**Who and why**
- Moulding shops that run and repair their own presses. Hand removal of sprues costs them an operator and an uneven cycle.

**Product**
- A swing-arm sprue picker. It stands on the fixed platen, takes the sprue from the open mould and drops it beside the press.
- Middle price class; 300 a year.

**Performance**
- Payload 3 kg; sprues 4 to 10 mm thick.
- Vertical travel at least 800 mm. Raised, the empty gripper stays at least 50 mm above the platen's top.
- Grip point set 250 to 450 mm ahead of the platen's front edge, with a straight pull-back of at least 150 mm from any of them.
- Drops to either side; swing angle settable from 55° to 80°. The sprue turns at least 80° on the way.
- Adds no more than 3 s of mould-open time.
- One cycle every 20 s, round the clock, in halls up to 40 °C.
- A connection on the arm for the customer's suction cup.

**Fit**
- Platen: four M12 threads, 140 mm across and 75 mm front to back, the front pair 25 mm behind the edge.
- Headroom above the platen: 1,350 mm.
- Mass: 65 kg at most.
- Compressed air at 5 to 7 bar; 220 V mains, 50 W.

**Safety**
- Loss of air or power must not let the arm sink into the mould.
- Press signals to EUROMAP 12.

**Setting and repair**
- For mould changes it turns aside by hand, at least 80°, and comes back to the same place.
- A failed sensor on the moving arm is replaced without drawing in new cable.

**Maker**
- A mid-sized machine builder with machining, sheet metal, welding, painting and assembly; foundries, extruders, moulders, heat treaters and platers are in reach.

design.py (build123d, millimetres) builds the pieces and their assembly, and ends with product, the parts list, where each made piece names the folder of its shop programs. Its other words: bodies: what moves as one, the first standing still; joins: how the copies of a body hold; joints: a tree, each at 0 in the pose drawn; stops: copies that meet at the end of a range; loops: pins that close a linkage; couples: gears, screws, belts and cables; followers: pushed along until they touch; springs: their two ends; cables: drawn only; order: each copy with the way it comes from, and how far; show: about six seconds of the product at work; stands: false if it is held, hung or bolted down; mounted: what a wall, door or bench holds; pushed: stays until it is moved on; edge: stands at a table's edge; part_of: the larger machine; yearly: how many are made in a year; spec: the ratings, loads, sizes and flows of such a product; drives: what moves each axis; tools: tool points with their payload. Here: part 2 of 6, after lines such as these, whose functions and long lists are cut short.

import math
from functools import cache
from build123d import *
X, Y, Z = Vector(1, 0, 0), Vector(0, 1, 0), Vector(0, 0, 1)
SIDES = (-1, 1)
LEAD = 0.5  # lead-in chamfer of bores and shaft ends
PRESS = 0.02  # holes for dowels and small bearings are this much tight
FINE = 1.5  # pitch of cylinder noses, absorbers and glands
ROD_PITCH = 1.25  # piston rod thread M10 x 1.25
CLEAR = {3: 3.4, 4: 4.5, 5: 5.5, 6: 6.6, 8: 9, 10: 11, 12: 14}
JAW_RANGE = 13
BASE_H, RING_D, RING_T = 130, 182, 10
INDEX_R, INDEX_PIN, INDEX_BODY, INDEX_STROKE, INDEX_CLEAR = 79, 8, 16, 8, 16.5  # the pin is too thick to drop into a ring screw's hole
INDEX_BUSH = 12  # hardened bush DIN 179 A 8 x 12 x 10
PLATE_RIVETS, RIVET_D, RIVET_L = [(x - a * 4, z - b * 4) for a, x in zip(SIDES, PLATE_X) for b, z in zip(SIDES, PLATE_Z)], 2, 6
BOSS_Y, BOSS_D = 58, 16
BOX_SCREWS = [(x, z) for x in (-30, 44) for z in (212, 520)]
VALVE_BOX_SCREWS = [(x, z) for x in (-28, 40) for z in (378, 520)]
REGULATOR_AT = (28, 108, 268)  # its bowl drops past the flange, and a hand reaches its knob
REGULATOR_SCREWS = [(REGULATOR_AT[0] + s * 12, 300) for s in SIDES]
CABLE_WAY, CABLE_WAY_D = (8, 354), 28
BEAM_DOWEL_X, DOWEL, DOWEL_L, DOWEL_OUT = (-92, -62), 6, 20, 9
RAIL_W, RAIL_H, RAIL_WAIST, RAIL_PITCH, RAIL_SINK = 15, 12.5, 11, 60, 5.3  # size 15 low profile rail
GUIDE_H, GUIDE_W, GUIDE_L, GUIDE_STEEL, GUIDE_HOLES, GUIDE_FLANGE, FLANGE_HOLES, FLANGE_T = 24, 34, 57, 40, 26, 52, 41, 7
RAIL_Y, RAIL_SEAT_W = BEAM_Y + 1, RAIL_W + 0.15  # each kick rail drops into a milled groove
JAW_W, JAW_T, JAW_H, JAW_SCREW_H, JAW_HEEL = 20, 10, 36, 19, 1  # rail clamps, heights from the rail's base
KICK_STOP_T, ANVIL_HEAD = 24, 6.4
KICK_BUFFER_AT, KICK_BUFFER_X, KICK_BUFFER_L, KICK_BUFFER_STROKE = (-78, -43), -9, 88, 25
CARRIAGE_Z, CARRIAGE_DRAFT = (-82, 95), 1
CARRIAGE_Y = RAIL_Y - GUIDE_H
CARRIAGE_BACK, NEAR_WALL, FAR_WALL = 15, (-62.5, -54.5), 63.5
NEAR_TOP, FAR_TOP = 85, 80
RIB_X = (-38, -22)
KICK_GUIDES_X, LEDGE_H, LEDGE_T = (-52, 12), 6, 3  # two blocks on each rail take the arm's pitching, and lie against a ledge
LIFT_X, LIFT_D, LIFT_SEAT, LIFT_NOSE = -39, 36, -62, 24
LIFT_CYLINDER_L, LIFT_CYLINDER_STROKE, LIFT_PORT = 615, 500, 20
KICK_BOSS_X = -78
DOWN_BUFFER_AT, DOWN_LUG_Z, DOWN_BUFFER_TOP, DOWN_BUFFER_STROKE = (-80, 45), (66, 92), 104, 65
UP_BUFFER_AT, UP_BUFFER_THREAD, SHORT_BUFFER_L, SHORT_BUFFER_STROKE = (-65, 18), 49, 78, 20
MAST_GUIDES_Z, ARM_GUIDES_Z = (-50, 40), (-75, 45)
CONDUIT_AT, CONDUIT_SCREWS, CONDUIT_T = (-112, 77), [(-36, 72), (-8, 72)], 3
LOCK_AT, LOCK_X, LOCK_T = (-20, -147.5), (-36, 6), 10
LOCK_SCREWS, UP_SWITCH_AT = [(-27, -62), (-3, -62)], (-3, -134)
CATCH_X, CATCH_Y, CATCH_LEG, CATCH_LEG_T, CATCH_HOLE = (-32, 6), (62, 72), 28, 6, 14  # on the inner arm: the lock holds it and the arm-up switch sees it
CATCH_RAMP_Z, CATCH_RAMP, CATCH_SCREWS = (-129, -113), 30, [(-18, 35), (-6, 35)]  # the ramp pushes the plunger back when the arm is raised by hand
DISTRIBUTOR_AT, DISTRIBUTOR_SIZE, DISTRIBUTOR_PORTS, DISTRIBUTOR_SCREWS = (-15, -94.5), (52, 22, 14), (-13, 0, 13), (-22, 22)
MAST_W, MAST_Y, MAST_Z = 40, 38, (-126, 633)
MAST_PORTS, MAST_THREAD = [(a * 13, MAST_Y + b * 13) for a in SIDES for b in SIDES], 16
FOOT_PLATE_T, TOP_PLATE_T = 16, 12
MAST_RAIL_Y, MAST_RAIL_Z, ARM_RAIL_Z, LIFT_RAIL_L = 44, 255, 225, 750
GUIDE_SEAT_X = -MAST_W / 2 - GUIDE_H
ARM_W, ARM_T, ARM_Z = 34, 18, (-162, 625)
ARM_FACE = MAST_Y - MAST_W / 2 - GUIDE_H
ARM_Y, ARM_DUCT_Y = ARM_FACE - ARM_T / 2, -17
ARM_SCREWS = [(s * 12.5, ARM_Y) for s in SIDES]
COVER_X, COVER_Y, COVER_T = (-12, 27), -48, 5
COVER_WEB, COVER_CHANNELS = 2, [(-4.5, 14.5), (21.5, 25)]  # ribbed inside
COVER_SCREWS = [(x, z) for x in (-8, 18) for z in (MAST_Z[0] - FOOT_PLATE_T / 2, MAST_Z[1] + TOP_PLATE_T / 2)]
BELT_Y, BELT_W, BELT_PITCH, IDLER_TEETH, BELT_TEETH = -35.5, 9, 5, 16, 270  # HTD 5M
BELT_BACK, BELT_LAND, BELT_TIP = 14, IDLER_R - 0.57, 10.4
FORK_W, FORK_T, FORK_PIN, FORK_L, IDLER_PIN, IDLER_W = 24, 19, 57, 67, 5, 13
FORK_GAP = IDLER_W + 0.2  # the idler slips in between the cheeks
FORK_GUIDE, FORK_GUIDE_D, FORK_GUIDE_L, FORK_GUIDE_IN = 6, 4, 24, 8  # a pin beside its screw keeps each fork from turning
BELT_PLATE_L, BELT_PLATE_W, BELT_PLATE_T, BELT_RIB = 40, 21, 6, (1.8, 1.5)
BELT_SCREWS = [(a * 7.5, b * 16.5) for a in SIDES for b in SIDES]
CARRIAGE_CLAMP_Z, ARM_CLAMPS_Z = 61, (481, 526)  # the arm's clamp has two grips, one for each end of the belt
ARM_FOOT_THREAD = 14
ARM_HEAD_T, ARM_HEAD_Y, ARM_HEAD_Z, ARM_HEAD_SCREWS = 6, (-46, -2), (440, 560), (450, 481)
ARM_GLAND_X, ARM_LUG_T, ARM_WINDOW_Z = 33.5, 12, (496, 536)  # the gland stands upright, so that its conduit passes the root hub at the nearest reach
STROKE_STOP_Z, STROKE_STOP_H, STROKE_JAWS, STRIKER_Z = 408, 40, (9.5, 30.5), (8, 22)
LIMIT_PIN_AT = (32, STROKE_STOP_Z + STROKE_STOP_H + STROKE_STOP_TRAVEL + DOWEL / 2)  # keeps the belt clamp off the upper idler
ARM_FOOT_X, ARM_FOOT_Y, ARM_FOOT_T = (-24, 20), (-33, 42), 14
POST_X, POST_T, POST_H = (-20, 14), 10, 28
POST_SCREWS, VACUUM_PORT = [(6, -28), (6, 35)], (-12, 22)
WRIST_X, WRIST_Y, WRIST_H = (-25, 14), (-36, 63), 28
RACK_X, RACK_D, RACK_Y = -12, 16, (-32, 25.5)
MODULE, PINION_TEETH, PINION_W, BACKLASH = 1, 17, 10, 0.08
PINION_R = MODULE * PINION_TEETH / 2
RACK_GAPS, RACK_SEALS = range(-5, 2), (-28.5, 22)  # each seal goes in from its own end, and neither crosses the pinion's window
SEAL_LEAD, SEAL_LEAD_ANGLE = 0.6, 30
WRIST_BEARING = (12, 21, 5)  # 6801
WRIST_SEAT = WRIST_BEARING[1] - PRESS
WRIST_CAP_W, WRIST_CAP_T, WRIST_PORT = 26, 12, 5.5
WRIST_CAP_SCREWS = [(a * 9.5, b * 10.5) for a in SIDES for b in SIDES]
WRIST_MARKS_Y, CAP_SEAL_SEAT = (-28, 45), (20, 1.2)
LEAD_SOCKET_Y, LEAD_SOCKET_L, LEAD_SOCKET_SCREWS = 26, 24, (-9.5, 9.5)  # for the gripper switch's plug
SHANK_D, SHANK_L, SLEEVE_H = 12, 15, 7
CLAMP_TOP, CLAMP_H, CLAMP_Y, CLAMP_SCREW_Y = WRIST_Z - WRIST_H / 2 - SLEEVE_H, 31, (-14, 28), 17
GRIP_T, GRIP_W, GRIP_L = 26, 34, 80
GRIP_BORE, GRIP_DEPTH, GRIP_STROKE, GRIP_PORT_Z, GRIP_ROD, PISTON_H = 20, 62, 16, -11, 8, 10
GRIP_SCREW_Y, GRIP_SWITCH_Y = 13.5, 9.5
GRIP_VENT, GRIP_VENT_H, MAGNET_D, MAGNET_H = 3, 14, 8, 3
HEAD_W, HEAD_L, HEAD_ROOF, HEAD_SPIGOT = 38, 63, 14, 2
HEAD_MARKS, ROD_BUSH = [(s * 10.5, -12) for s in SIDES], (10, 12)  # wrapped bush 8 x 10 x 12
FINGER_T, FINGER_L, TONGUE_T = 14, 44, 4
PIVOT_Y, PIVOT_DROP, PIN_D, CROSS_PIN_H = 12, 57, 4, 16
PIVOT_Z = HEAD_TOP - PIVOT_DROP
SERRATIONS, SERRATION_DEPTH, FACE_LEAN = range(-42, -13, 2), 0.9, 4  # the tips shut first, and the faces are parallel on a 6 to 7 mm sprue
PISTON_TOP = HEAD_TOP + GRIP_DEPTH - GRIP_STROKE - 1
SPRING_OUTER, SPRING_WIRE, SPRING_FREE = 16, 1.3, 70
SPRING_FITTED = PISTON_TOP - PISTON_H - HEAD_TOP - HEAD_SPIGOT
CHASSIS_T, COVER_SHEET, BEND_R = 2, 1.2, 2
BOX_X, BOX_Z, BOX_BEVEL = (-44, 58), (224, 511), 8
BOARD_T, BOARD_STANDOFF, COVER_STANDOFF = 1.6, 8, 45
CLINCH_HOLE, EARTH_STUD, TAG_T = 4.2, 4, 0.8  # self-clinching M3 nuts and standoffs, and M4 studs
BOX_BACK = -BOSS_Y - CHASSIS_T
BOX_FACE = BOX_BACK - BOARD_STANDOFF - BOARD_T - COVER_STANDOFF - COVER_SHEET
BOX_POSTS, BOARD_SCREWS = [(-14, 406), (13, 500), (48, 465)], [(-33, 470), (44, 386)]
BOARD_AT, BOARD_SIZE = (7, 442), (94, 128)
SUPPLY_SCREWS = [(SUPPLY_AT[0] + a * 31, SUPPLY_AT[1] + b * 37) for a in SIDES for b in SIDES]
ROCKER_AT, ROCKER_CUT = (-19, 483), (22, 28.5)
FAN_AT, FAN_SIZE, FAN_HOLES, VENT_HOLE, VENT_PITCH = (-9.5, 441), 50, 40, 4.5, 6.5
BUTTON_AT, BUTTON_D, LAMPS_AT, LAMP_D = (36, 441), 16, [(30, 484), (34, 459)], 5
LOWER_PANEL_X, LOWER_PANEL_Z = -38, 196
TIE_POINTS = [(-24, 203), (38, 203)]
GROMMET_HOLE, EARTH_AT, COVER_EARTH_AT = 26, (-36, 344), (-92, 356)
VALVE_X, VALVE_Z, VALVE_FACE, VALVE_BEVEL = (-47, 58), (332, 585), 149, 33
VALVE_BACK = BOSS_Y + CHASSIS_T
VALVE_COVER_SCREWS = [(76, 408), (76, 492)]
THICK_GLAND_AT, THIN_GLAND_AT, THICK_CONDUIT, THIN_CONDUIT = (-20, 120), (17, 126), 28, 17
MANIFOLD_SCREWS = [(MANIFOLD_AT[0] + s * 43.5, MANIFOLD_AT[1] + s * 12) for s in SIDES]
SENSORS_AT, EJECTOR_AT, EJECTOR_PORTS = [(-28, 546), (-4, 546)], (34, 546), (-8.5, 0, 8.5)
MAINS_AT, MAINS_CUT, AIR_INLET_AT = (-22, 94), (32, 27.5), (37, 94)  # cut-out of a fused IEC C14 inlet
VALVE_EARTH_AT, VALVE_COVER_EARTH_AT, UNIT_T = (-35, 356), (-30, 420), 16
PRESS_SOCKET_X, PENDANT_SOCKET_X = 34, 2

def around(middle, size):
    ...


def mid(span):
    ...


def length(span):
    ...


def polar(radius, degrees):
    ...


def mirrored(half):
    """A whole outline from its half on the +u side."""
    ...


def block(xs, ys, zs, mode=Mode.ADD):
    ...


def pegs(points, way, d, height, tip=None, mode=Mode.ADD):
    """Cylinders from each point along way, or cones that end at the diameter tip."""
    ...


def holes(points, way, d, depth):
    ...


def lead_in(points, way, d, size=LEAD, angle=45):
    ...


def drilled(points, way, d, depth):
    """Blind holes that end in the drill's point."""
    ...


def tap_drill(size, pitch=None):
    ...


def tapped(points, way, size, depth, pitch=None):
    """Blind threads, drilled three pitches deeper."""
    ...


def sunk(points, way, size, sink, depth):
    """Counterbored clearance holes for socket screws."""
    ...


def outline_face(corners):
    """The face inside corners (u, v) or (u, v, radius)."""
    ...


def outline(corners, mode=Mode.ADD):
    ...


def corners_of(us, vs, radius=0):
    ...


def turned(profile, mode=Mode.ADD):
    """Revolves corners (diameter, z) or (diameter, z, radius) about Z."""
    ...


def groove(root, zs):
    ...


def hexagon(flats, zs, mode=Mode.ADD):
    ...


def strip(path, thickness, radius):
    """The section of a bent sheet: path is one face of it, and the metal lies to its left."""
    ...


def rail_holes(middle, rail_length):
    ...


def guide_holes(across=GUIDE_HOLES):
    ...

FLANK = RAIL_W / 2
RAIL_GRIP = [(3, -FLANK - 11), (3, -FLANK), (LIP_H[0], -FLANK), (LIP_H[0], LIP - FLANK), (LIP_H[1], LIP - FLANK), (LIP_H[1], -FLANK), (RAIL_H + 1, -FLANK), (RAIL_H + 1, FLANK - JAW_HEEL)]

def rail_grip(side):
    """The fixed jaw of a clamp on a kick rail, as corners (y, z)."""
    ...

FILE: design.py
def make_kick_stop():
    y, z = KICK_BUFFER_AT
    with BuildPart() as stop:
        with BuildSketch(Plane.YZ):
            outline([*rail_grip(-1), (y + 14, FLANK - JAW_HEEL), (y + 14, z - 14, 13), (y - 14, z - 14, 13), (y - 14, -FLANK - 11, 6)])
        extrude(amount=KICK_STOP_T)
        tapped([(KICK_STOP_T / 2, JAW_SCREW_H - RAIL_Y, FLANK - JAW_HEEL)], -Z, 6, 18)
    return stop.part


# ---------------------------------------------------------------- carriage

STOCK = 3.5  # on the seats, at the parting
CARRIAGE_PLAN = [(CARRIAGE_BACK, NEAR_WALL[0], 3), (CARRIAGE_BACK, NEAR_WALL[1], 3), (STOCK - BELT_BACK, NEAR_WALL[1], 3), (STOCK - BELT_BACK, -26.5, 3), (-20, -26.5, 3), (-20, 13, 6), (-24, 17, 4), (-24, 25.5, 3),
                 (GUIDE_SEAT_X + STOCK, 25.5, 3), (GUIDE_SEAT_X + STOCK, FAR_WALL, 3), (CARRIAGE_BACK, FAR_WALL, 3), (CARRIAGE_BACK, CARRIAGE_Y + STOCK, 3), (-58, CARRIAGE_Y + STOCK, 12), (-58, 32, 3),
                 (-79, 32, 13), (-79, 6, 11), (-67, 2, 5), (-67, -28, 27), (-36, -28, 3), (-36, -46, 5), (-52, -46, 4), (-52, NEAR_WALL[0], 6)]
RIB_Y, LUG_Y = -77, KICK_BUFFER_AT[0] - 16
PAD_H, LEDGE_Z = GUIDE_FLANGE / 2 + 1, GUIDE_FLANGE / 2
PAD_X = around(mid(KICK_GUIDES_X), length(KICK_GUIDES_X) + GUIDE_STEEL + 4)
SCREW_SEAT_X = GUIDE_SEAT_X - 11
LIFT_SLOT, TUBE_WAY_Z, PORT_FLAT_X = 22, 60, -67.5
RELIEF_Z = CARRIAGE_CLAMP_Z - BELT_PLATE_L / 2 - 5


def drafted(corners, zs):
    """A prism of the carriage, drafted both ways from the parting on z = 0."""
    for z in zs:
        extrude(outline_face(corners), abs(z), dir=Z * math.copysign(1, z), taper=CARRIAGE_DRAFT)


@cache
def carriage_blank():
    """The carriage as cast, with stock on its underside, guide seats and belt pad."""
    x, y = DOWN_BUFFER_AT
    with BuildPart() as blank:
        drafted(CARRIAGE_PLAN, (CARRIAGE_Z[0] - 2, CARRIAGE_Z[1]))
        drafted(corners_of((RIB_X[0] - 1.5, RIB_X[1] + 1.5), (RIB_Y, NEAR_WALL[0] + 5), 3), (CARRIAGE_Z[1] - 1,))
        drafted(corners_of((RIB_X[0] - 0.5, RIB_X[1] + 2.5), (LUG_Y, NEAR_WALL[0] + 5), 3), (KICK_BUFFER_AT[1] - 16,))
        for ys in ((-CARRIAGE_Y - LEDGE_T, NEAR_WALL[0] + 5), (FAR_WALL + 1.5, CARRIAGE_Y + LEDGE_T)):
            drafted(corners_of(PAD_X, ys, 3), (-LEDGE_Z, LEDGE_Z + LEDGE_H))
        drafted(corners_of((KICK_BOSS_X - 2.5, -60), (-13, 16), 5), (-13, 13))
        with BuildSketch(Plane.XY.offset(DOWN_LUG_Z[0])):
            outline([(-52, y - 17), (-52, y + 17), (x - 17, y + 17, 16), (x - 17, y - 17, 16)])
        extrude(amount=length(DOWN_LUG_Z) + 1.5, taper=CARRIAGE_DRAFT)
    return blank.part


def make_carriage():
    wide, tall = around(0, 300), around(0, 200)
    with BuildPart() as carriage:
        add(carriage_blank())
        block(wide, wide, (-100, CARRIAGE_Z[0]), Mode.SUBTRACT)
        block(wide, (CARRIAGE_Y, 100), (-100, LEDGE_Z), Mode.SUBTRACT)
        block(wide, (-100, -CARRIAGE_Y), (-PAD_H, LEDGE_Z), Mode.SUBTRACT)
        block(wide, (FAR_WALL - 1, 100), (FAR_TOP, 100), Mode.SUBTRACT)
        with BuildSketch(Plane.XY.offset(NEAR_TOP)):
            outline(corners_of((RIB_X[1] + 2, 100), (-100, NEAR_WALL[1] + 3), 4.5))
        extrude(amount=20, mode=Mode.SUBTRACT)
        block((GUIDE_SEAT_X, 100), (25.5, FAR_WALL), tall, Mode.SUBTRACT)
        block((-BELT_BACK, 100), (NEAR_WALL[1], -23), tall, Mode.SUBTRACT)
        for x, ys, top in ((-BELT_BACK - 3, (NEAR_WALL[1], -14), RELIEF_Z), (RIB_X[1], (-110, NEAR_WALL[0] - 0.5), -PAD_H)):  # room for the belt, seat of the absorber's nut
            with BuildSketch(Plane.YZ.offset(x)):
                outline(corners_of(ys, (-100, top), 8.5))
            extrude(amount=50, mode=Mode.SUBTRACT)
        holes([(LIFT_X, 0, CARRIAGE_Z[1])], -Z, LIFT_D + 0.5, CARRIAGE_Z[1] - LIFT_SEAT)
        holes([(LIFT_X, 0, LIFT_SEAT)], -Z, LIFT_NOSE + 0.2, 30)
        with BuildSketch(Plane.YZ.offset(LIFT_X + LIFT_NOSE / 2 + 1)):  # takes off the thin wall beside the bore
            outline(corners_of(around(0, LIFT_SLOT), (LIFT_SEAT + 1, 120), 6.5))
        extrude(amount=20, mode=Mode.SUBTRACT)
        holes([(*DOWN_BUFFER_AT, DOWN_LUG_Z[1])], Z, 31, 10)
        holes([(*DOWN_BUFFER_AT, DOWN_LUG_Z[1])], -Z, 20, length(DOWN_LUG_Z))
        tapped([(*UP_BUFFER_AT, CARRIAGE_Z[0])], Z, 14, UP_BUFFER_THREAD, FINE)
        holes([(KICK_BOSS_X, 0, 0)], -X, 20, 10)
        tapped([(KICK_BOSS_X, 0, 0)], X, 10, 14, ROD_PITCH)
        holes([(LIFT_X, 0, LIFT_SEAT + LIFT_PORT)], -X, 16, 50)
        block((-100, PORT_FLAT_X), around(0, 16), (-100, LIFT_SEAT + LIFT_PORT), Mode.SUBTRACT)
        block((-100, LIFT_X), around(0, 9), (TUBE_WAY_Z, 100), Mode.SUBTRACT)  # way for the lift's tube
        holes([(RIB_X[1], *KICK_BUFFER_AT)], -X, 20, 20)
        sunk([(-90, MAST_RAIL_Y + y, zc + z) for zc in MAST_GUIDES_Z for z, y in guide_holes()], X, 4, 90 + SCREW_SEAT_X, 50)
        sunk([(-60, BELT_Y + y, CARRIAGE_CLAMP_Z + z) for y, z in BELT_SCREWS], X, 3, 60 - BELT_BACK - 16, 50)
        for side in SIDES:
            tapped([(xc + x, side * CARRIAGE_Y, z) for xc in KICK_GUIDES_X for x, z in guide_holes(FLANGE_HOLES)], Y * -side, 4, 10.5)
        tapped([(*p, FAR_TOP) for p in CONDUIT_SCREWS], -Z, 5, 11)
        holes([(x, CARRIAGE_Y, z) for x, z in LOCK_SCREWS], -Y, 6, CARRIAGE_Y - FAR_WALL)
    return carriage.part


CONDUIT_PLATE = [(2, 64.5, 4), (2, 86, 4), (CONDUIT_AT[0] + 34, 86, 20), (CONDUIT_AT[0] + 16, CONDUIT_AT[1] + 23, 16), (CONDUIT_AT[0] - 23, CONDUIT_AT[1] + 23, 22), (CONDUIT_AT[0] - 23, CONDUIT_AT[1] - 23, 22),
                 (CONDUIT_AT[0] + 10, CONDUIT_AT[1] - 23, 10), (CONDUIT_AT[0] + 22, 64.5, 8)]
THICK_THREAD, THIN_THREAD = 32, 20


def make_conduit_bracket():
    with BuildPart() as bracket:
        with BuildSketch():
            outline(CONDUIT_PLATE)
        extrude(amount=CONDUIT_T)
        holes([CONDUIT_AT], Z, THICK_THREAD + 0.5, CONDUIT_T)
        holes(CONDUIT_SCREWS, Z, CLEAR[5], CONDUIT_T)
    return bracket.part


def make_lock_bracket():
    with BuildPart() as bracket:
        with BuildSketch(Plane.XZ):
            outline([(LOCK_X[0], LOCK_SCREWS[0][1] + 12, 3), (LOCK_X[0], LOCK_AT[1] - 15, 12), (LOCK_X[1], LOCK_AT[1] - 15, 12), (LOCK_X[1], LOCK_SCREWS[0][1] + 12, 3)])
        extrude(amount=-LOCK_T)
        holes([(x, 0, z) for x, z in LOCK_SCREWS], Y, CLEAR[6], LOCK_T)
        holes([(LOCK_AT[0], 0, LOCK_AT[1])], Y, 16, LOCK_T)
        holes([(UP_SWITCH_AT[0], 0, UP_SWITCH_AT[1])], Y, 8, LOCK_T)
        holes([(DISTRIBUTOR_AT[0], 0, DISTRIBUTOR_AT[1] + z) for z in DISTRIBUTOR_SCREWS], Y, 3, LOCK_T)
    return bracket.part


def make_lock_catch():
    (inner, outer), base = CATCH_Y, ARM_Z[0]
    tip = outer - length(CATCH_RAMP_Z) * math.tan(math.radians(CATCH_RAMP))
    with BuildPart() as catch:
        with BuildSketch(Plane.YZ.offset(CATCH_X[0])):
            outline([(CATCH_LEG, base), (outer, base, 3), (outer, CATCH_RAMP_Z[0]), (tip, CATCH_RAMP_Z[1]), (inner, CATCH_RAMP_Z[1]), (inner, base + CATCH_LEG_T, 6.5), (CATCH_LEG, base + CATCH_LEG_T)])
        extrude(amount=length(CATCH_X))
        holes([(LOCK_AT[0], outer, LOCK_AT[1])], -Y, CATCH_HOLE, outer - CATCH_LEG)
        holes([(*p, base) for p in CATCH_SCREWS], Z, CLEAR[5], CATCH_LEG_T)
    return catch.part


# ---------------------------------------------------------------- mast and inner arm

MAST_SKIN = [(MAST_W / 2, -MAST_W / 2, 2), (MAST_W / 2, MAST_W / 2, 2), (-MAST_W / 2, MAST_W / 2, 2),
             *[(-MAST_W / 2 + depth, y + step) for y in (-5, -10) for depth, step in ((0, 1), (0.8, 0), (0, -1))], (-MAST_W / 2, -MAST_W / 2, 2)]
MAST_ROOM = [(15.5, -8, 2), (15.5, 8, 2), (8, 8, 3), (8, 15.5, 2), (-8, 15.5, 2), (-8, 9, 1), (-11.5, 9, 1), (-11.5, -8, 1), (-8, -8, 2), (-8, -15.5, 2), (8, -15.5, 2), (8, -8, 3)]
MAST_SECTION, MAST_VOID = ([(c[0], c[1] + MAST_Y, *c[2:]) for c in corners] for corners in (MAST_SKIN, MAST_ROOM))


def make_mast():
    with BuildPart() as mast:
        with BuildSketch(Plane.XY.offset(MAST_Z[0])):
            outline(MAST_SECTION)
            outline(MAST_VOID, Mode.SUBTRACT)
            with Locations(MAST_PORTS):
                Circle(tap_drill(6) / 2, mode=Mode.SUBTRACT)
        extrude(amount=length(MAST_Z))
        for z, way in zip(MAST_Z, (Z, -Z)):
            holes([(*p, z) for p in MAST_PORTS], way, 6, MAST_THREAD)
        holes([(-MAST_W / 2, MAST_RAIL_Y, z) for z in rail_holes(MAST_RAIL_Z, LIFT_RAIL_L)], X, 4, 12)
        holes([(-MAST_W / 2, *LIMIT_PIN_AT)], X, DOWEL - PRESS, 13)
        holes([(x, MAST_Y - MAST_W / 2, zc + z) for zc in ARM_GUIDES_Z for z, x in guide_holes()], Y, CLEAR[4], MAST_W)
    return mast.part


def make_mast_top():
    with BuildPart() as top:
        with BuildSketch():
            outline([(COVER_X[1], COVER_Y, 1), (COVER_X[1], MAST_Y + MAST_W / 2, 6), (-MAST_W / 2 - RAIL_H, MAST_Y + MAST_W / 2, 4), (-MAST_W / 2 - RAIL_H, 32, 4), (-MAST_W / 2, 16, 8), (-14, -6, 20), (-14, COVER_Y, 1)])
        extrude(amount=TOP_PLATE_T)
        sunk([(*p, TOP_PLATE_T) for p in MAST_PORTS], -Z, 6, 6, TOP_PLATE_T)
        holes([(0, BELT_Y, 0)], Z, CLEAR[6], TOP_PLATE_T)
        holes([(-FORK_GUIDE, BELT_Y + FORK_GUIDE, 0)], Z, FORK_GUIDE_D + 0.2, TOP_PLATE_T)
        tapped([(x, COVER_Y, TOP_PLATE_T / 2) for x, _ in COVER_SCREWS[::2]], Y, 3, 7)
    return top.part


def make_mast_foot():
    x, y = UP_BUFFER_AT
    with BuildPart() as foot:
        with BuildSketch():
            outline([(COVER_X[1], COVER_Y, 1), (COVER_X[1], MAST_Y + MAST_W / 2, 6), (-32, MAST_Y + MAST_W / 2, 6), (-42, y + 12, 12), (x - 11, y + 12, 10), (x - 11, y - 10, 10), (LIFT_X - 12, -16, 12),
                     (-27, -16, 7), (-27, COVER_Y, 3)])
            outline(corners_of(around(0, ARM_W + 4), (ARM_Y - ARM_T / 2 - 1.5, ARM_FACE + RAIL_H + 2), 4.5), Mode.SUBTRACT)
        extrude(amount=FOOT_PLATE_T)
        sunk([(*p, 0) for p in MAST_PORTS] + [(0, BELT_Y, 0)], Z, 6, 8, FOOT_PLATE_T)
        holes([(LIFT_X, 0, 0)], Z, CLEAR[10], FOOT_PLATE_T)
        holes([(FORK_GUIDE, BELT_Y + FORK_GUIDE, 0)], Z, FORK_GUIDE_D + 0.2, FOOT_PLATE_T)
        tapped([(x, COVER_Y, FOOT_PLATE_T / 2) for x, _ in COVER_SCREWS[::2]], Y, 3, 7)
    return foot.part


COVER_Z = (MAST_Z[0] - FOOT_PLATE_T, MAST_Z[1] + TOP_PLATE_T)
COVER_SECTION = [(COVER_X[0], COVER_Y, 0.5), (COVER_X[0], COVER_Y - COVER_T, 1), *[(x + step, COVER_Y - COVER_T + depth) for x in (2, 10) for depth, step in ((0, -1), (0.5, 0), (0, 1))],
                 (COVER_X[1], COVER_Y - COVER_T, 1), (COVER_X[1], COVER_Y, 0.5),
                 *[corner for left, right in COVER_CHANNELS[::-1] for corner in ((right, COVER_Y, 0.5), (right, COVER_Y - COVER_T + COVER_WEB, 1), (left, COVER_Y - COVER_T + COVER_WEB, 1), (left, COVER_Y, 0.5))]]


def make_mast_cover():
    with BuildPart() as cover:
        with BuildSketch(Plane.XY.offset(COVER_Z[0])):
            outline(COVER_SECTION)
        extrude(amount=length(COVER_Z))
        holes([(x, COVER_Y, z) for x, z in COVER_SCREWS], -Y, CLEAR[3], COVER_T)
    return cover.part


def make_pulley_fork():
    with BuildPart() as fork:
        with BuildSketch(Plane.XZ):
            outline([(-FORK_W / 2 + 2.5, 0), (FORK_W / 2 - 2.5, 0), (FORK_W / 2 - 2.5, FORK_L, 6), (-FORK_W / 2 + 2.5, FORK_L, 6)])
        extrude(amount=FORK_T / 2, both=True)
        with BuildSketch(Plane.YZ):
            outline([(-FORK_GAP / 2, FORK_L), (-FORK_GAP / 2, FORK_PIN - 18, 4.5), (FORK_GAP / 2, FORK_PIN - 18, 4.5), (FORK_GAP / 2, FORK_L)])
        extrude(amount=FORK_W, both=True, mode=Mode.SUBTRACT)
        holes([(0, -FORK_T / 2, FORK_PIN)], Y, IDLER_PIN - PRESS, FORK_T)
        tapped([(0, 0, 0)], Z, 6, 22)
        drilled([(FORK_GUIDE, FORK_GUIDE, 0)], Z, FORK_GUIDE_D - 0.2, FORK_GUIDE_IN + 2)
        holes([(FORK_GUIDE, FORK_GUIDE, 0)], Z, FORK_GUIDE_D - PRESS, FORK_GUIDE_IN + 0.5)
    return fork.part


def make_belt_plate(grips=(0,)):
    long, middles = grips[-1] - grips[0] + BELT_PLATE_L, [(0, z - mid((grips[0], grips[-1]))) for z in grips]
    with BuildPart() as plate:  # at each grip six ribs bite between the belt's teeth
        with BuildSketch():
            RectangleRounded(BELT_PLATE_W, long, 2)
        extrude(amount=BELT_PLATE_T)
        with BuildSketch(Plane.XY.offset(BELT_PLATE_T)):
            with Locations(*middles), GridLocations(0, BELT_PITCH, 1, 6):
                Rectangle(BELT_PLATE_W, BELT_RIB[0])
        extrude(amount=BELT_RIB[1])
        with BuildSketch(Plane.XY.offset(BELT_PLATE_T)):  # feet, which seat as the belt is gripped
            RectangleRounded(BELT_PLATE_W, long, 2)
            Rectangle(BELT_W + 1, long, mode=Mode.SUBTRACT)
            with Locations(*middles):
                Rectangle(BELT_PLATE_W, 5 * BELT_PITCH + BELT_RIB[0], mode=Mode.SUBTRACT)
        extrude(amount=BELT_BACK - BELT_TIP)
        holes([(x, y + middle) for _, middle in middles for x, y in BELT_SCREWS], Z, 3, BELT_PLATE_T + BELT_BACK - BELT_TIP)
    return plate.part


ARM_SECTION = corners_of(around(0, ARM_W), around(ARM_Y, ARM_T), 1.5)
ARM_DUCT = corners_of(around(0, 16), around(ARM_DUCT_Y - 0.25, 8.5), 2)  # the tubes run down it


def make_inner_arm():
    with BuildPart() as arm:
        with BuildSketch(Plane.XY.offset(ARM_Z[0])):
            outline(ARM_SECTION)
            outline(ARM_DUCT, Mode.SUBTRACT)
        extrude(amount=length(ARM_Z))
        holes([(0, ARM_FACE, z) for z in rail_holes(ARM_RAIL_Z, LIFT_RAIL_L)], -Y, 4, 10)
        tapped([(*p, ARM_Z[0]) for p in ARM_SCREWS], Z, 5, ARM_FOOT_THREAD)
        holes([(ARM_W / 2, ARM_DUCT_Y, z) for z in ARM_HEAD_SCREWS], -X, 4, ARM_W / 2)
        with BuildSketch(Plane.YZ):  # window for the tubes
            outline(corners_of(around(ARM_DUCT_Y - 0.25, 8.5), ARM_WINDOW_Z, 3.5))
        extrude(amount=ARM_W, mode=Mode.SUBTRACT)
    return arm.part


def make_arm_head():
    outer, top, lug = ARM_W / 2 + ARM_HEAD_T, ARM_HEAD_Z[1], ARM_HEAD_Y[1] - ARM_DUCT_Y
    with BuildPart() as head:  # belt anchor and conduit entry
        with BuildSketch(Plane.YZ.offset(ARM_W / 2)):
            outline(corners_of(ARM_HEAD_Y, ARM_HEAD_Z))
            outline(corners_of(around(ARM_DUCT_Y, 11), ARM_WINDOW_Z, 4.5), Mode.SUBTRACT)
        extrude(amount=ARM_HEAD_T)
        with BuildSketch(Plane.YZ.offset(BELT_BACK)):  # the belt's pad, whose edge lies against the arm
            outline(corners_of((ARM_HEAD_Y[0], ARM_Y - ARM_T / 2), around(mid(ARM_CLAMPS_Z), length(ARM_CLAMPS_Z) + BELT_PLATE_L + 2), 2))
        extrude(amount=ARM_W / 2 - BELT_BACK)
        block((outer, ARM_GLAND_X + THIN_THREAD / 2 + 4), around(ARM_DUCT_Y, 2 * lug), (top - ARM_LUG_T, top))
        holes([(ARM_GLAND_X, ARM_DUCT_Y, top)], -Z, THIN_THREAD, ARM_LUG_T)
        holes([(outer, ARM_DUCT_Y, z) for z in ARM_HEAD_SCREWS], -X, CLEAR[4], ARM_HEAD_T)
        holes([(outer, BELT_Y + y, zc + z) for zc in ARM_CLAMPS_Z for y, z in BELT_SCREWS], -X, CLEAR[3], outer - BELT_BACK)
    return head.part


def make_stroke_stop():
    grip = [(-MAST_W / 2 - c[0], MAST_RAIL_Y + c[1], *c[2:]) for c in RAIL_GRIP]
    x, back = DOWN_BUFFER_AT[0], -MAST_W / 2 - JAW_H - 2
    with BuildPart() as stop:
        with BuildSketch():
            outline([*grip, (back, grip[-1][1]), (back, grip[0][1])])
        extrude(amount=STROKE_STOP_H)
        with BuildSketch(Plane.XZ.offset(-grip[-1][1])):
            outline([(back + 6, 0), (back + 6, STROKE_STOP_H - 8), (back, STROKE_STOP_H - 8), (back, STRIKER_Z[1], 5), (x - 7, STRIKER_Z[1], 6), (x - 7, STRIKER_Z[0], 2), (back, STRIKER_Z[0], 5), (back, 0)])
        extrude(amount=grip[-1][1] - grip[0][1])
        holes([(-MAST_W / 2 - JAW_SCREW_H, grip[-1][1], z) for z in STROKE_JAWS], -Y, 6, 30)
    return stop.part


# ---------------------------------------------------------------- wrist and gripper


def make_arm_foot():
    with BuildPart() as foot:
        with BuildSketch():
            outline(corners_of(ARM_FOOT_X, ARM_FOOT_Y, 2))
        extrude(amount=ARM_FOOT_T)
        sunk([(*p, 0) for p in ARM_SCREWS], Z, 5, 6, ARM_FOOT_T)
        holes([(0, ARM_DUCT_Y, 0)], Z, 13, ARM_FOOT_T)
        holes([(*p, 0) for p in POST_SCREWS + CATCH_SCREWS + [VACUUM_PORT]], Z, 5, ARM_FOOT_T)
    return foot.part


def make_wrist_post():
    with BuildPart() as post:
        with BuildSketch():
            outline(corners_of(POST_X, around(0, POST_T), 1))
        extrude(amount=POST_H)
        holes([(POST_SCREWS[0][0], 0, 0)], Z, CLEAR[5], POST_H)
    return post.part


def make_wrist_body():
    half = WRIST_H / 2
    with BuildPart() as body:
        block(WRIST_X, WRIST_Y, (-half, half))
        holes([(RACK_X, WRIST_Y[0], 0)], Y, RACK_D, length(WRIST_Y))
        holes([(0, 0, -half)], Z, 2 * (PINION_R + MODULE) + 0.4, WRIST_H)
        for side, y in zip(SIDES, WRIST_Y):
            holes([(0, 0, side * half)], Z * -side, WRIST_SEAT, WRIST_BEARING[2])
            lead_in([(0, 0, side * half)], Z * -side, WRIST_SEAT)
            holes([(RACK_X, y, 0)], Y * -side, *CAP_SEAL_SEAT)
            lead_in([(RACK_X, y - side * CAP_SEAL_SEAT[1], 0)], Y * -side, RACK_D, SEAL_LEAD, SEAL_LEAD_ANGLE)
            tapped([(RACK_X + x, y, z) for x, z in WRIST_CAP_SCREWS], Y * -side, 3, 9)
        sunk([(*p, -half) for p in POST_SCREWS], Z, 5, 5.5, WRIST_H)
        drilled([(WRIST_X[0], y, 0) for y in WRIST_MARKS_Y], X, 4, 2.5)
        tapped([(WRIST_X[1], LEAD_SOCKET_Y - 4, z) for z in LEAD_SOCKET_SCREWS], -X, 3, 7)
    return body.part


def make_wrist_cap():
    with BuildPart() as cap:  # its inner face lies on y = 0
        block(around(0, WRIST_CAP_W), (0, WRIST_CAP_T), around(0, WRIST_H))
        holes([(0, 0, 0)], Y, 12, 7)
        holes([(0, 0, 0)], Y, 5, WRIST_CAP_T)
        holes([(x, 0, z) for x, z in WRIST_CAP_SCREWS], Y, CLEAR[3], WRIST_CAP_T)
        holes([(0, WRIST_PORT - 1, WRIST_H / 2)], -Z, 5, WRIST_H / 2 - 4)
    return cap.part


PRESSURE = math.radians(20)
RACK_FLAT = -RACK_X - PINION_R + MODULE
RACK_FLAT_Y, RACK_RELIEF = (-26, 13.5), RACK_FLAT - 2.5 * MODULE  # beyond the teeth the cutter runs out below their roots
RACK_GROOVE = (13.5, 2)  # for O-ring 13 x 1.5
RACK = [(RACK_D - 1.05, RACK_Y[0]), (RACK_D - 0.05, RACK_Y[0] + LEAD), (RACK_D - 0.05, RACK_Y[1] - LEAD), (RACK_D - 1.05, RACK_Y[1])]


def make_rack_piston():
    d, (root, width) = RACK_D, RACK_GROOVE
    line, gap = RACK_FLAT - MODULE, math.pi * MODULE / 4 + BACKLASH / 2
    with BuildPart() as rack:
        turned([(0, RACK_Y[0]), *RACK, (0, RACK_Y[1])])
        for y in RACK_SEALS:
            groove(root, around(y, width))
        block((RACK_FLAT, d), around(0, 2 * d), RACK_FLAT_Y, Mode.SUBTRACT)
        for end, k in zip(RACK_FLAT_Y, (RACK_GAPS[0], RACK_GAPS[-1])):
            block((RACK_RELIEF, d), around(0, 2 * d), (end, k * math.pi * MODULE), Mode.SUBTRACT)
        with BuildSketch(Plane.XZ):
            for k in RACK_GAPS:
                outline([(line + h * MODULE, k * math.pi * MODULE + s * (gap + h * MODULE * math.tan(PRESSURE))) for h, s in ((1.2, -1), (-1.25, -1), (-1.25, 1), (1.2, 1))])
        extrude(amount=d, both=True, mode=Mode.SUBTRACT)
    return rack.part


def pinion_face():
    """Involute teeth, one of them on +x."""
    base, root, tip = PINION_R * math.cos(PRESSURE), PINION_R - 1.25 * MODULE, PINION_R + MODULE

    def half_angle(radius):
        roll = math.acos(min(base / radius, 1))
        return math.degrees((math.pi * MODULE / 2 - BACKLASH) / (2 * PINION_R) + math.tan(PRESSURE) - PRESSURE - math.tan(roll) + roll)

    edges, step = [], 360 / PINION_TEETH
    for k in range(PINION_TEETH):
        for side in SIDES:
            edges.append(Edge.make_line(*[polar(r, k * step + side * half_angle(base)) for r in (root, base)]))
            edges.append(Edge.make_three_point_arc(*[polar(r, k * step + side * half_angle(r)) for r in (base, PINION_R + 0.1, tip)]))
        edges.append(Edge.make_three_point_arc(*[polar(tip, k * step + s * half_angle(tip)) for s in (-1, 0, 1)]))
        edges.append(Edge.make_three_point_arc(*[polar(root, (k + 0.5) * step + s * (step / 2 - half_angle(base))) for s in (-1, 0, 1)]))
    return Face(Wire.combine(edges)[0])


PINION_SHOULDER = (14, WRIST_H / 2 - WRIST_BEARING[2])
PINION_Z = (-WRIST_H / 2 - SLEEVE_H - SHANK_L, WRIST_H / 2 - 0.2)
PINION_ENDS = [[(SHANK_D - 1, end), (SHANK_D, end - s * LEAD), (SHANK_D, s * PINION_SHOULDER[1]), (PINION_SHOULDER[0], s * PINION_SHOULDER[1]), (PINION_SHOULDER[0], s * PINION_W / 2)] for s, end in zip(SIDES, PINION_Z)]
PINION_THREAD = 10


def make_wrist_pinion():
    with BuildPart() as pinion:
        turned([(0, PINION_Z[0]), *PINION_ENDS[0], *PINION_ENDS[1][::-1], (0, PINION_Z[1])])
        extrude(pinion_face(), PINION_W / 2, both=True)
        tapped([(0, 0, PINION_Z[1])], -Z, 5, PINION_THREAD)
    return pinion.part


CLAMP_SCREWS_Z = (CLAMP_H / 4, CLAMP_H * 3 / 4)
CLAMP_SLIT = 1.5

def make_gripper_clamp():
    with BuildPart() as clamp:
        with BuildSketch():
            outline(corners_of(around(0, GRIP_T), CLAMP_Y, 2))
        extrude(amount=CLAMP_H)
        holes([(0, 0, 0)], Z, SHANK_D, CLAMP_H)
        lead_in([(0, 0, 0)], Z, SHANK_D)
        lead_in([(0, 0, CLAMP_H)], -Z, SHANK_D)
        block(around(0, CLAMP_SLIT), (0, CLAMP_Y[1]), (0, CLAMP_H), Mode.SUBTRACT)
        block(around(0, GRIP_T), (3, CLAMP_Y[1]), around(CLAMP_H / 2, CLAMP_SLIT), Mode.SUBTRACT)
        sunk([(-GRIP_T / 2, CLAMP_SCREW_Y, z) for z in CLAMP_SCREWS_Z], X, 5, 5, GRIP_T / 2)
        holes([(0, CLAMP_SCREW_Y, z) for z in CLAMP_SCREWS_Z], X, 5, GRIP_T / 2)
    return clamp.part


SWITCH_SLOT = 4


def make_gripper_body():
    with BuildPart() as body:
        with BuildSketch():
            RectangleRounded(GRIP_T, GRIP_W, 2)
        extrude(amount=-GRIP_L)
        pegs([(0, 0, 0)], Z, SHANK_D, SHANK_L - LEAD)
        pegs([(0, 0, SHANK_L - LEAD)], Z, SHANK_D, LEAD, tip=SHANK_D - 2 * LEAD)
        holes([(0, 0, -GRIP_L)], Z, GRIP_BORE, GRIP_DEPTH)
        lead_in([(0, 0, -GRIP_L)], Z, GRIP_BORE)
        drilled([(0, 0, GRIP_DEPTH - GRIP_L)], Z, 6, GRIP_L - GRIP_DEPTH + GRIP_PORT_Z + 3)
        drilled([(0, GRIP_W / 2, GRIP_PORT_Z)], -Y, tap_drill(5), GRIP_W / 2 + 3)
        holes([(0, GRIP_W / 2, GRIP_PORT_Z)], -Y, 5, 6)
        holes([(0, GRIP_W / 2, GRIP_VENT_H - GRIP_L)], -Y, GRIP_VENT, GRIP_W / 2)  # vents the spring's room
        tapped([(0, s * GRIP_SCREW_Y, -GRIP_L) for s in SIDES], Z, 3, 7)
        with BuildSketch(Plane.YZ.offset(-GRIP_T / 2)):
            outline(corners_of(around(0, 18), (10 - GRIP_L, -3), 3.5))
        extrude(amount=1, mode=Mode.SUBTRACT)
        block((GRIP_T / 2 - SWITCH_SLOT, GRIP_T), around(GRIP_SWITCH_Y, SWITCH_SLOT), (-GRIP_L, 0), Mode.SUBTRACT)  # for the reed switch
    return body.part


def make_gripper_head():
    half = HEAD_W / 2
    with BuildPart() as head:
        with BuildSketch(Plane.YZ):
            outline(mirrored([(GRIP_W / 2, 0), (GRIP_W / 2, 15 - HEAD_L, 8), (half, 11 - HEAD_L, 6), (half, -HEAD_L, 6)]))
        extrude(amount=GRIP_T / 2, both=True)
        block(around(0, FINGER_T + 0.2), (-half, half), (-HEAD_L, -HEAD_ROOF), Mode.SUBTRACT)
        pegs([(0, 0, 0)], Z, GRIP_BORE - 0.05, HEAD_SPIGOT)
        holes([(0, 0, HEAD_SPIGOT)], -Z, ROD_BUSH[0], HEAD_ROOF + HEAD_SPIGOT)
        lead_in([(0, 0, HEAD_SPIGOT)], -Z, ROD_BUSH[0])
        drilled([(-GRIP_T / 2, y, z) for y, z in HEAD_MARKS], X, 2.5, 3)
        holes([(0, s * GRIP_SCREW_Y, 0) for s in SIDES], -Z, CLEAR[3], HEAD_ROOF)
        holes([(-GRIP_T / 2, s * PIVOT_Y, -PIVOT_DROP) for s in SIDES], X, PIN_D - PRESS, GRIP_T)
        holes([(0, 0, CROSS_PIN_H - PIVOT_DROP)], X, CLEAR[4], GRIP_T)  # way in for the cross pin
    return head.part


PISTON_L = PISTON_TOP - PIVOT_Z - CROSS_PIN_H + 4.5
TONGUE_L, MAGNET_SEAT, PISTON_GROOVE = 27, MAGNET_D + 0.1, (17.5, 2)  # for O-ring 17 x 1.5
PISTON = [(GRIP_ROD - 1.05, -PISTON_L), (GRIP_ROD - 0.05, LEAD - PISTON_L), (GRIP_ROD - 0.05, -PISTON_H), (GRIP_BORE - 0.06, -PISTON_H), (GRIP_BORE - 0.06, -LEAD), (GRIP_BORE - 1.06, 0)]


def make_gripper_piston():
    rod, (root, width) = GRIP_ROD, PISTON_GROOVE
    with BuildPart() as piston:
        turned([(0, -PISTON_L), *PISTON, (0, 0)])
        groove(root, around(-PISTON_H / 2, width))
        holes([(0, 0, 0)], -Z, MAGNET_SEAT, MAGNET_H)
        for side in SIDES:
            block((side * TONGUE_T / 2, side * rod), (-rod, rod), (-PISTON_L, TONGUE_L - PISTON_L), Mode.SUBTRACT)
        holes([(-rod, 0, PIVOT_Z + CROSS_PIN_H - PISTON_TOP)], X, PIN_D - PRESS, 2 * rod)
    return piston.part


def make_gripper_spring():
    with BuildPart() as spring:
        pegs([(0, 0, 0)], Z, SPRING_OUTER, SPRING_FITTED)
        holes([(0, 0, 0)], Z, SPRING_OUTER - 2 * SPRING_WIRE, SPRING_FITTED)
    return spring.part


FINGER_GAP, PAD_SCREWS_Z, PIVOT_HOLE, CAM_SLOT_W = 0.3, (-25, -38), PIN_D + 0.1, PIN_D + 0.2


def cam_point(travel):
    """Where the cross pin lies in a jaw, as (y, z) from the middle between the pivots. The jaw turns evenly with the piston, so it presses as hard shut as open."""
    return Vector(PIVOT_Y, 0) + Vector(-PIVOT_Y, CROSS_PIN_H + travel).rotate(Axis.Z, -JAW_RANGE * travel / GRIP_STROKE)


def jaw_face(z):
    return FINGER_GAP + (z + FINGER_L) * math.tan(math.radians(FACE_LEAN))


def make_jaw():
    top = cam_point(GRIP_STROKE)
    with BuildPart() as jaw:
        with BuildSketch(Plane.YZ):
            outline([(FINGER_GAP, -FINGER_L), (9, -FINGER_L, 2), (10, -9, 4), (PIVOT_Y + 5.5, -4, 5), (PIVOT_Y + 5.5, 6), (5, 6), (jaw_face(-9), -9)])
        extrude(amount=FINGER_T / 2, both=True)
        with BuildSketch(Plane.YZ.offset(TONGUE_T / 2 + 0.1)):  # tail
            outline([(PIVOT_Y + 5.5, 6), (top.X + 5.5, top.Y + 5, 5), (top.X - 3, top.Y + 5, 4), (-7.5, CROSS_PIN_H - 2, 5), (5, 6)])
        extrude(amount=(FINGER_T - TONGUE_T) / 2 - 0.1)
        with BuildSketch(Plane.YZ):
            SlotArc(Edge.make_three_point_arc(*[cam_point(travel) for travel in (-0.3, GRIP_STROKE / 2, GRIP_STROKE + 0.3)]), CAM_SLOT_W)
        extrude(amount=FINGER_T, mode=Mode.SUBTRACT)
        with BuildSketch(Plane.YZ):
            for z in SERRATIONS:
                root, half = jaw_face(z) + SERRATION_DEPTH, SERRATION_DEPTH + 0.09
                outline([(root, z), (root - half, z + half), (root - half, z - half)])
        extrude(amount=FINGER_T, both=True, mode=Mode.SUBTRACT)
        holes([(-FINGER_T / 2, PIVOT_Y, 0)], X, PIVOT_HOLE, FINGER_T)
        tapped([(0, 10, z) for z in PAD_SCREWS_Z], -Y, 3, 4.5)
    return jaw.part


# ---------------------------------------------------------------- boxes

CHASSIS_X = (BOX_X[0] + COVER_SHEET + 0.4, BOX_X[1] - COVER_SHEET - 0.4)  # the cover's sides lie over its edges
BOX_CHASSIS = [(LOWER_PANEL_X, LOWER_PANEL_Z, 2), (CHASSIS_X[1], LOWER_PANEL_Z, 2), (CHASSIS_X[1], BOX_Z[1]),
               *[corner for x, z in BOX_SCREWS[::-2] for corner in ((x + 7, BOX_Z[1], 1), (x + 7, z + 7, 6), (x - 7, z + 7, 6), (x - 7, BOX_Z[1], 1))], (CHASSIS_X[0], BOX_Z[1]), (CHASSIS_X[0], BOX_Z[0]), (LOWER_PANEL_X, BOX_Z[0])]


def make_box_chassis():
    with BuildPart() as chassis:  # x and y are the picker's x and z
        with BuildSketch():
            outline(BOX_CHASSIS)
        extrude(amount=CHASSIS_T)
        holes(BOX_SCREWS, Z, CLEAR[5], CHASSIS_T)
        holes(SUPPLY_SCREWS + TIE_POINTS, Z, CLEAR[3], CHASSIS_T)
        holes(BOX_POSTS + BOARD_SCREWS, Z, CLINCH_HOLE, CHASSIS_T)
        holes([CABLE_WAY], Z, GROMMET_HOLE, CHASSIS_T)
        holes([EARTH_AT], Z, EARTH_STUD, CHASSIS_T)
    return chassis.part


FAN_SCREWS = [(FAN_AT[0] + a * FAN_HOLES / 2, FAN_AT[1] + b * FAN_HOLES / 2) for a in SIDES for b in SIDES]
VENTS = [(FAN_AT[0] + a * VENT_PITCH, FAN_AT[1] + b * VENT_PITCH) for a in range(-3, 4) for b in range(-3, 4) if 2 < a * a + b * b < 11]
OUTLET_SLOTS = [(x, BOX_FACE + 26) for x in range(-24, 48, 10)]  # in the underside
BOX_WRAP = [(BOX_X[0], -BOSS_Y), (BOX_X[0], BOX_FACE + BOX_BEVEL), (BOX_X[0] + BOX_BEVEL, BOX_FACE), (BOX_X[1], BOX_FACE), (BOX_X[1], -BOSS_Y)]
BOX_FOLD = BEND_R + COVER_SHEET
BOX_FLAP_X = (BOX_X[0] + BOX_BEVEL + 2, BOX_X[1] - BOX_FOLD - 0.5)
BOX_FLAP = [(BOX_FLAP_X[0], BOX_FACE + BOX_FOLD), (BOX_FLAP_X[1], BOX_FACE + BOX_FOLD), (BOX_X[1] - 1.6, BOX_FACE + BOX_FOLD + 3), (BOX_X[1] - 1.6, BOX_BACK), (BOX_X[0] + 1.6, BOX_BACK),
            (BOX_X[0] + 1.6, BOX_FACE + BOX_BEVEL + 3)]
BOX_FACE_HOLES = [(FAN_SCREWS + BOX_POSTS, CLEAR[3]), (VENTS, VENT_HOLE), ([BUTTON_AT], BUTTON_D + 0.2), (LAMPS_AT, LAMP_D + 0.1)]


def make_box_cover():
    inner = (BOX_Z[0] + BOX_FOLD, BOX_Z[1] - BOX_FOLD)
    with BuildPart() as cover:
        with BuildSketch(Plane.XY.offset(inner[0])):
            outline(strip(BOX_WRAP, COVER_SHEET, BEND_R))
        extrude(amount=length(inner))
        with BuildSketch(Plane.YZ.offset(BOX_FLAP_X[0])):
            outline(strip([(BOX_FACE + BOX_FOLD, BOX_Z[1]), (BOX_FACE, BOX_Z[1]), (BOX_FACE, BOX_Z[0]), (BOX_FACE + BOX_FOLD, BOX_Z[0])], COVER_SHEET, BEND_R))
        extrude(amount=length(BOX_FLAP_X))
        with BuildSketch(Plane.XY.offset(BOX_Z[0]), Plane.XY.offset(BOX_Z[1] - COVER_SHEET)):
            outline(BOX_FLAP)
        extrude(amount=COVER_SHEET)
        with BuildSketch(Plane.XY.offset(BOX_Z[0])):
            with Locations(OUTLET_SLOTS):
                SlotOverall(26, 4, rotation=90)
        extrude(amount=COVER_SHEET, mode=Mode.SUBTRACT)
        for points, d in BOX_FACE_HOLES:
            holes([(x, BOX_FACE, z) for x, z in points], Y, d, COVER_SHEET)
        block(around(ROCKER_AT[0], ROCKER_CUT[0]), (BOX_FACE, BOX_FACE + COVER_SHEET), around(ROCKER_AT[1], ROCKER_CUT[1]), Mode.SUBTRACT)
        holes([(BOX_X[1], *COVER_EARTH_AT)], -X, EARTH_STUD, COVER_SHEET)
    return cover.part


VALVE_INNER_X = (VALVE_X[0] + COVER_SHEET, VALVE_X[1] - COVER_SHEET)
VALVE_PLATE_X = (VALVE_INNER_X[0] + 2 * CHASSIS_T, VALVE_INNER_X[1] - 2 * CHASSIS_T)
VALVE_RIM, VALVE_SEAM = VALVE_FACE - 4, 0.3  # roof and floor lie this near the cover; the air leaves under the cover's lower edge
VALVE_TRAY_X, VALVE_ROOF_Y = around(mid(VALVE_X), length(VALVE_INNER_X) - 2 * VALVE_SEAM), VALVE_FACE - COVER_SHEET - VALVE_SEAM
VALVE_TRAY = [(VALVE_ROOF_Y, VALVE_Z[1]), (BOSS_Y, VALVE_Z[1]), (BOSS_Y, VALVE_Z[0]), (VALVE_FACE - VALVE_BEVEL, VALVE_Z[0]), (VALVE_RIM, VALVE_Z[0] + VALVE_BEVEL - 4)]
VALVE_WINGS_Z, VALVE_WING_Y = (VALVE_COVER_SCREWS[0][1] - 12, VALVE_COVER_SCREWS[1][1] + 12), VALVE_COVER_SCREWS[0][0] + 8
BEVEL_OUT = Vector(0, 1, -1).normalized()
BEVEL_MID = (VALVE_FACE - VALVE_BEVEL / 2 - 2, VALVE_Z[0] + VALVE_BEVEL / 2 - 2)
PRESS_SOCKET_D, PENDANT_SOCKET_D = 24, 16
SMALL_UNIT_SCREWS = [(x, z + s * 12) for x, z in SENSORS_AT + [EJECTOR_AT] for s in SIDES]


def make_valve_chassis():
    t = CHASSIS_T
    with BuildPart() as chassis:
        with BuildSketch(Plane.YZ.offset(VALVE_TRAY_X[0])):
            outline(strip(VALVE_TRAY, t, BEND_R))
        extrude(amount=length(VALVE_TRAY_X))
        chamfer([e for e in chassis.edges().filter_by(Axis.Z) if abs(e.center().Y - VALVE_ROOF_Y) < 0.01], 1.2)  # clear of the cover's bends
        for xs in zip(VALVE_PLATE_X, VALVE_X):  # reliefs beside the wings
            block(xs, (BOSS_Y, VALVE_BACK), around(mid(VALVE_WINGS_Z), length(VALVE_WINGS_Z) + 2 * t), Mode.SUBTRACT)
        with BuildSketch(Plane.XY.offset(VALVE_WINGS_Z[0])):
            outline(strip([(VALVE_INNER_X[0], VALVE_WING_Y), (VALVE_INNER_X[0], BOSS_Y), (VALVE_INNER_X[1], BOSS_Y), (VALVE_INNER_X[1], VALVE_WING_Y)], t, BEND_R))
        extrude(amount=length(VALVE_WINGS_Z))
        for points, d in ((VALVE_BOX_SCREWS, CLEAR[5]), ([CABLE_WAY], GROMMET_HOLE), (MANIFOLD_SCREWS + SMALL_UNIT_SCREWS, CLINCH_HOLE), ([VALVE_EARTH_AT], EARTH_STUD)):
            holes([(x, BOSS_Y, z) for x, z in points], Y, d, t)
        holes([(VALVE_X[0], y, z) for y, z in VALVE_COVER_SCREWS], X, CLINCH_HOLE, length(VALVE_X))
        for point, d in ((THICK_GLAND_AT, THICK_THREAD + 0.5), (THIN_GLAND_AT, THIN_THREAD + 0.5)):
            holes([(*point, VALVE_Z[1])], -Z, d, t)
        holes([(*AIR_INLET_AT, VALVE_Z[0])], Z, GROMMET_HOLE, t)
        with BuildSketch(Plane.XY.offset(VALVE_Z[0])):
            with Locations(MAINS_AT):
                RectangleRounded(*MAINS_CUT, 1.5)
        extrude(amount=t, mode=Mode.SUBTRACT)
        for x, d in ((PRESS_SOCKET_X, PRESS_SOCKET_D), (PENDANT_SOCKET_X, PENDANT_SOCKET_D)):
            holes([(x, *BEVEL_MID)], -BEVEL_OUT, d + 0.2, t)
    return chassis.part


VALVE_FOLD_Z = (VALVE_Z[0] + VALVE_BEVEL - BOX_FOLD, VALVE_Z[1])
VALVE_SIDE = [(BOSS_Y, VALVE_Z[0], 2), (VALVE_FACE - VALVE_BEVEL, VALVE_Z[0]), (VALVE_FACE - BOX_FOLD, VALVE_FOLD_Z[0]), (VALVE_FACE - BOX_FOLD, VALVE_Z[1]), (BOSS_Y, VALVE_Z[1], 2)]


def make_valve_cover():
    with BuildPart() as cover:
        with BuildSketch(Plane.XY.offset(VALVE_FOLD_Z[0])):
            outline(strip([(VALVE_X[1], VALVE_FACE - BOX_FOLD), (VALVE_X[1], VALVE_FACE), (VALVE_X[0], VALVE_FACE), (VALVE_X[0], VALVE_FACE - BOX_FOLD)], COVER_SHEET, BEND_R))
        extrude(amount=length(VALVE_FOLD_Z))
        with BuildSketch(Plane.YZ.offset(VALVE_X[0]), Plane.YZ.offset(VALVE_INNER_X[1])):
            outline(VALVE_SIDE)
        extrude(amount=COVER_SHEET)
        holes([(VALVE_X[0], y, z) for y, z in VALVE_COVER_SCREWS], X, CLEAR[3], length(VALVE_X))
        holes([(VALVE_COVER_EARTH_AT[0], VALVE_FACE, VALVE_COVER_EARTH_AT[1])], -Y, EARTH_STUD, COVER_SHEET)
    return cover.part


REGULATOR_BRACKET_W, REGULATOR_NECK, REGULATOR_LEG, REGULATOR_SHELF = 46, 28, REGULATOR_SCREWS[0][1] + 8, REGULATOR_AT[1] + 20


def make_regulator_bracket():
    x, y, z = REGULATOR_AT
    with BuildPart() as bracket:
        with BuildSketch(Plane.YZ.offset(x)):
            outline(strip([(BOSS_Y, REGULATOR_LEG), (BOSS_Y, z), (REGULATOR_SHELF, z)], CHASSIS_T, BEND_R))
        extrude(amount=REGULATOR_BRACKET_W / 2, both=True)
        holes([REGULATOR_AT], Z, REGULATOR_NECK + 0.5, CHASSIS_T)
        with BuildSketch(Plane.XZ.offset(-BOSS_Y)):
            with Locations(REGULATOR_SCREWS):
                SlotOverall(10, CLEAR[5])
        extrude(amount=-CHASSIS_T, mode=Mode.SUBTRACT)
    return bracket.part


BOARD_HOLES = [(x - BOARD_AT[0], z - BOARD_AT[1]) for x, z in BOX_POSTS + BOARD_SCREWS]


def make_controller_board():
    with BuildPart() as board:
        Box(*BOARD_SIZE, BOARD_T, align=(Align.CENTER, Align.CENTER, Align.MIN))
        holes(BOARD_HOLES, Z, 3.2, BOARD_T)
    return board.part


# ---------------------------------------------------------------- bought: fasteners, bearings, guides

SOCKET = {3: 2.5, 4: 3, 5: 4, 6: 5, 8: 6, 10: 8}


def shank(d, long):
    return [(0, -long), (0.8 * d, -long), (d, 0.1 * d - long), (d, 0)]


@cache
def make_socket_screw(d, long):
    head = {3: 5.5, 4: 7, 5: 8.5, 6: 10, 8: 13, 10: 16}[d]
    with BuildPart() as screw:  # ISO 4762
        turned([*shank(d, long), (head, 0), (head, 0.9 * d), (head - 0.2 * d, d), (0, d)])
        hexagon(SOCKET[d], (0.45 * d, d), Mode.SUBTRACT)
    return screw.part


@cache
def make_button_screw(d, long):
    with BuildPart() as screw:  # ISO 7380
        turned([*shank(d, long), (1.9 * d, 0), (1.9 * d, 0.08 * d), (1.5 * d, 0.36 * d), (0.8 * d, 0.55 * d), (0, 0.55 * d)])
        hexagon(SOCKET[d] - 0.5, (0.2 * d, d), Mode.SUBTRACT)
    return screw.part


def make_cap_screw():
    with BuildPart() as screw:  # ISO 10642 M5 x 16
        turned([*shank(5, 16)[:3], (5, -3.1), (11.2, 0), (0, 0)])
        hexagon(3, (-2.2, 0), Mode.SUBTRACT)
    return screw.part


@cache
def make_set_screw(d, long):
    with BuildPart() as screw:  # ISO 4026
        turned([*shank(d, long), (0, 0)])
        hexagon(d / 2, (-d / 2, 0), Mode.SUBTRACT)
    return screw.part


def make_hexagon_bolt(d, long, flats, head):
    with BuildPart() as bolt:  # ISO 4017
        turned([*shank(d, long), (0, 0)])
        hexagon(flats, (0, head))
    return bolt.part


@cache
def make_nut(d, flats, height):
    with BuildPart() as nut:
        hexagon(flats, (0, height))
        turned([(d, 0), (flats - 0.2, 0), (1.2 * flats, 0.06 * flats), (1.2 * flats, height - 0.06 * flats), (flats - 0.2, height), (d, height)], Mode.INTERSECT)
    return nut.part


@cache
def make_insert_nut(d, flats, height, whole):
    with BuildPart() as nut:  # ISO 10511
        add(make_nut(d, flats, height))
        turned([(d, height), (0.94 * flats, height), (0.8 * flats, whole), (d, whole)])
    return nut.part


@cache
def make_clinch_nut():
    with BuildPart() as nut:  # M3
        turned([(3, -0.9), (CLINCH_HOLE, -0.9), (CLINCH_HOLE, 0), (6.3, 0), (6.3, 1.5), (3, 1.5)])
    return nut.part


@cache
def make_earth_stud():
    with BuildPart() as stud:  # self-clinching, M4 x 10; its head lies flush in the sheet
        turned([(0, 0), (EARTH_STUD, 0), (EARTH_STUD, 9.5), (EARTH_STUD - 0.9, 10), (0, 10)])
    return stud.part


def make_magnet():
    with BuildPart() as magnet:
        turned(corners_of((0, MAGNET_D), (0, MAGNET_H)))
    return magnet.part


@cache
def make_ring(bore, outside, height, corner=0):
    with BuildPart() as ring:  # washers, sleeves and inner rings of bearings
        turned([(bore, 0, corner), (outside, 0), (outside, height), (bore, height, corner)])
    return ring.part


@cache
def make_dowel(d, long):
    with BuildPart() as pin:  # ISO 2338
        turned([(0, 0), (d - 0.8, 0), (d, 0.4), (d, long - 0.4), (d - 0.8, long), (0, long)])
    return pin.part


def make_plate_rivet():
    with BuildPart() as rivet:  # ISO 8746
        turned([*shank(RIVET_D, RIVET_L), (3.7, 0), (3.7, 0.4), (2, 1.3), (0, 1.3)])
    return rivet.part


def make_index_bush():
    with BuildPart() as bush:  # DIN 179 A, bore F7
        turned([(INDEX_PIN + 0.02, 0), (INDEX_BUSH - 1, 0), (INDEX_BUSH, 1), (INDEX_BUSH, RING_T), (INDEX_PIN + 2, RING_T), (INDEX_PIN + 0.02, RING_T - 1)])
    return bush.part


def make_rod_bush():
    outside, long = ROD_BUSH
    with BuildPart() as bush:
        turned([(GRIP_ROD, 0), (outside - 0.4, 0), (outside, 0.6), (outside, long), (GRIP_ROD + 0.4, long), (GRIP_ROD, long - 0.2)])
    return bush.part


@cache
def make_o_ring(bore, cord):
    with BuildPart() as ring:
        Torus((bore + cord) / 2, cord / 2)
    return ring.part
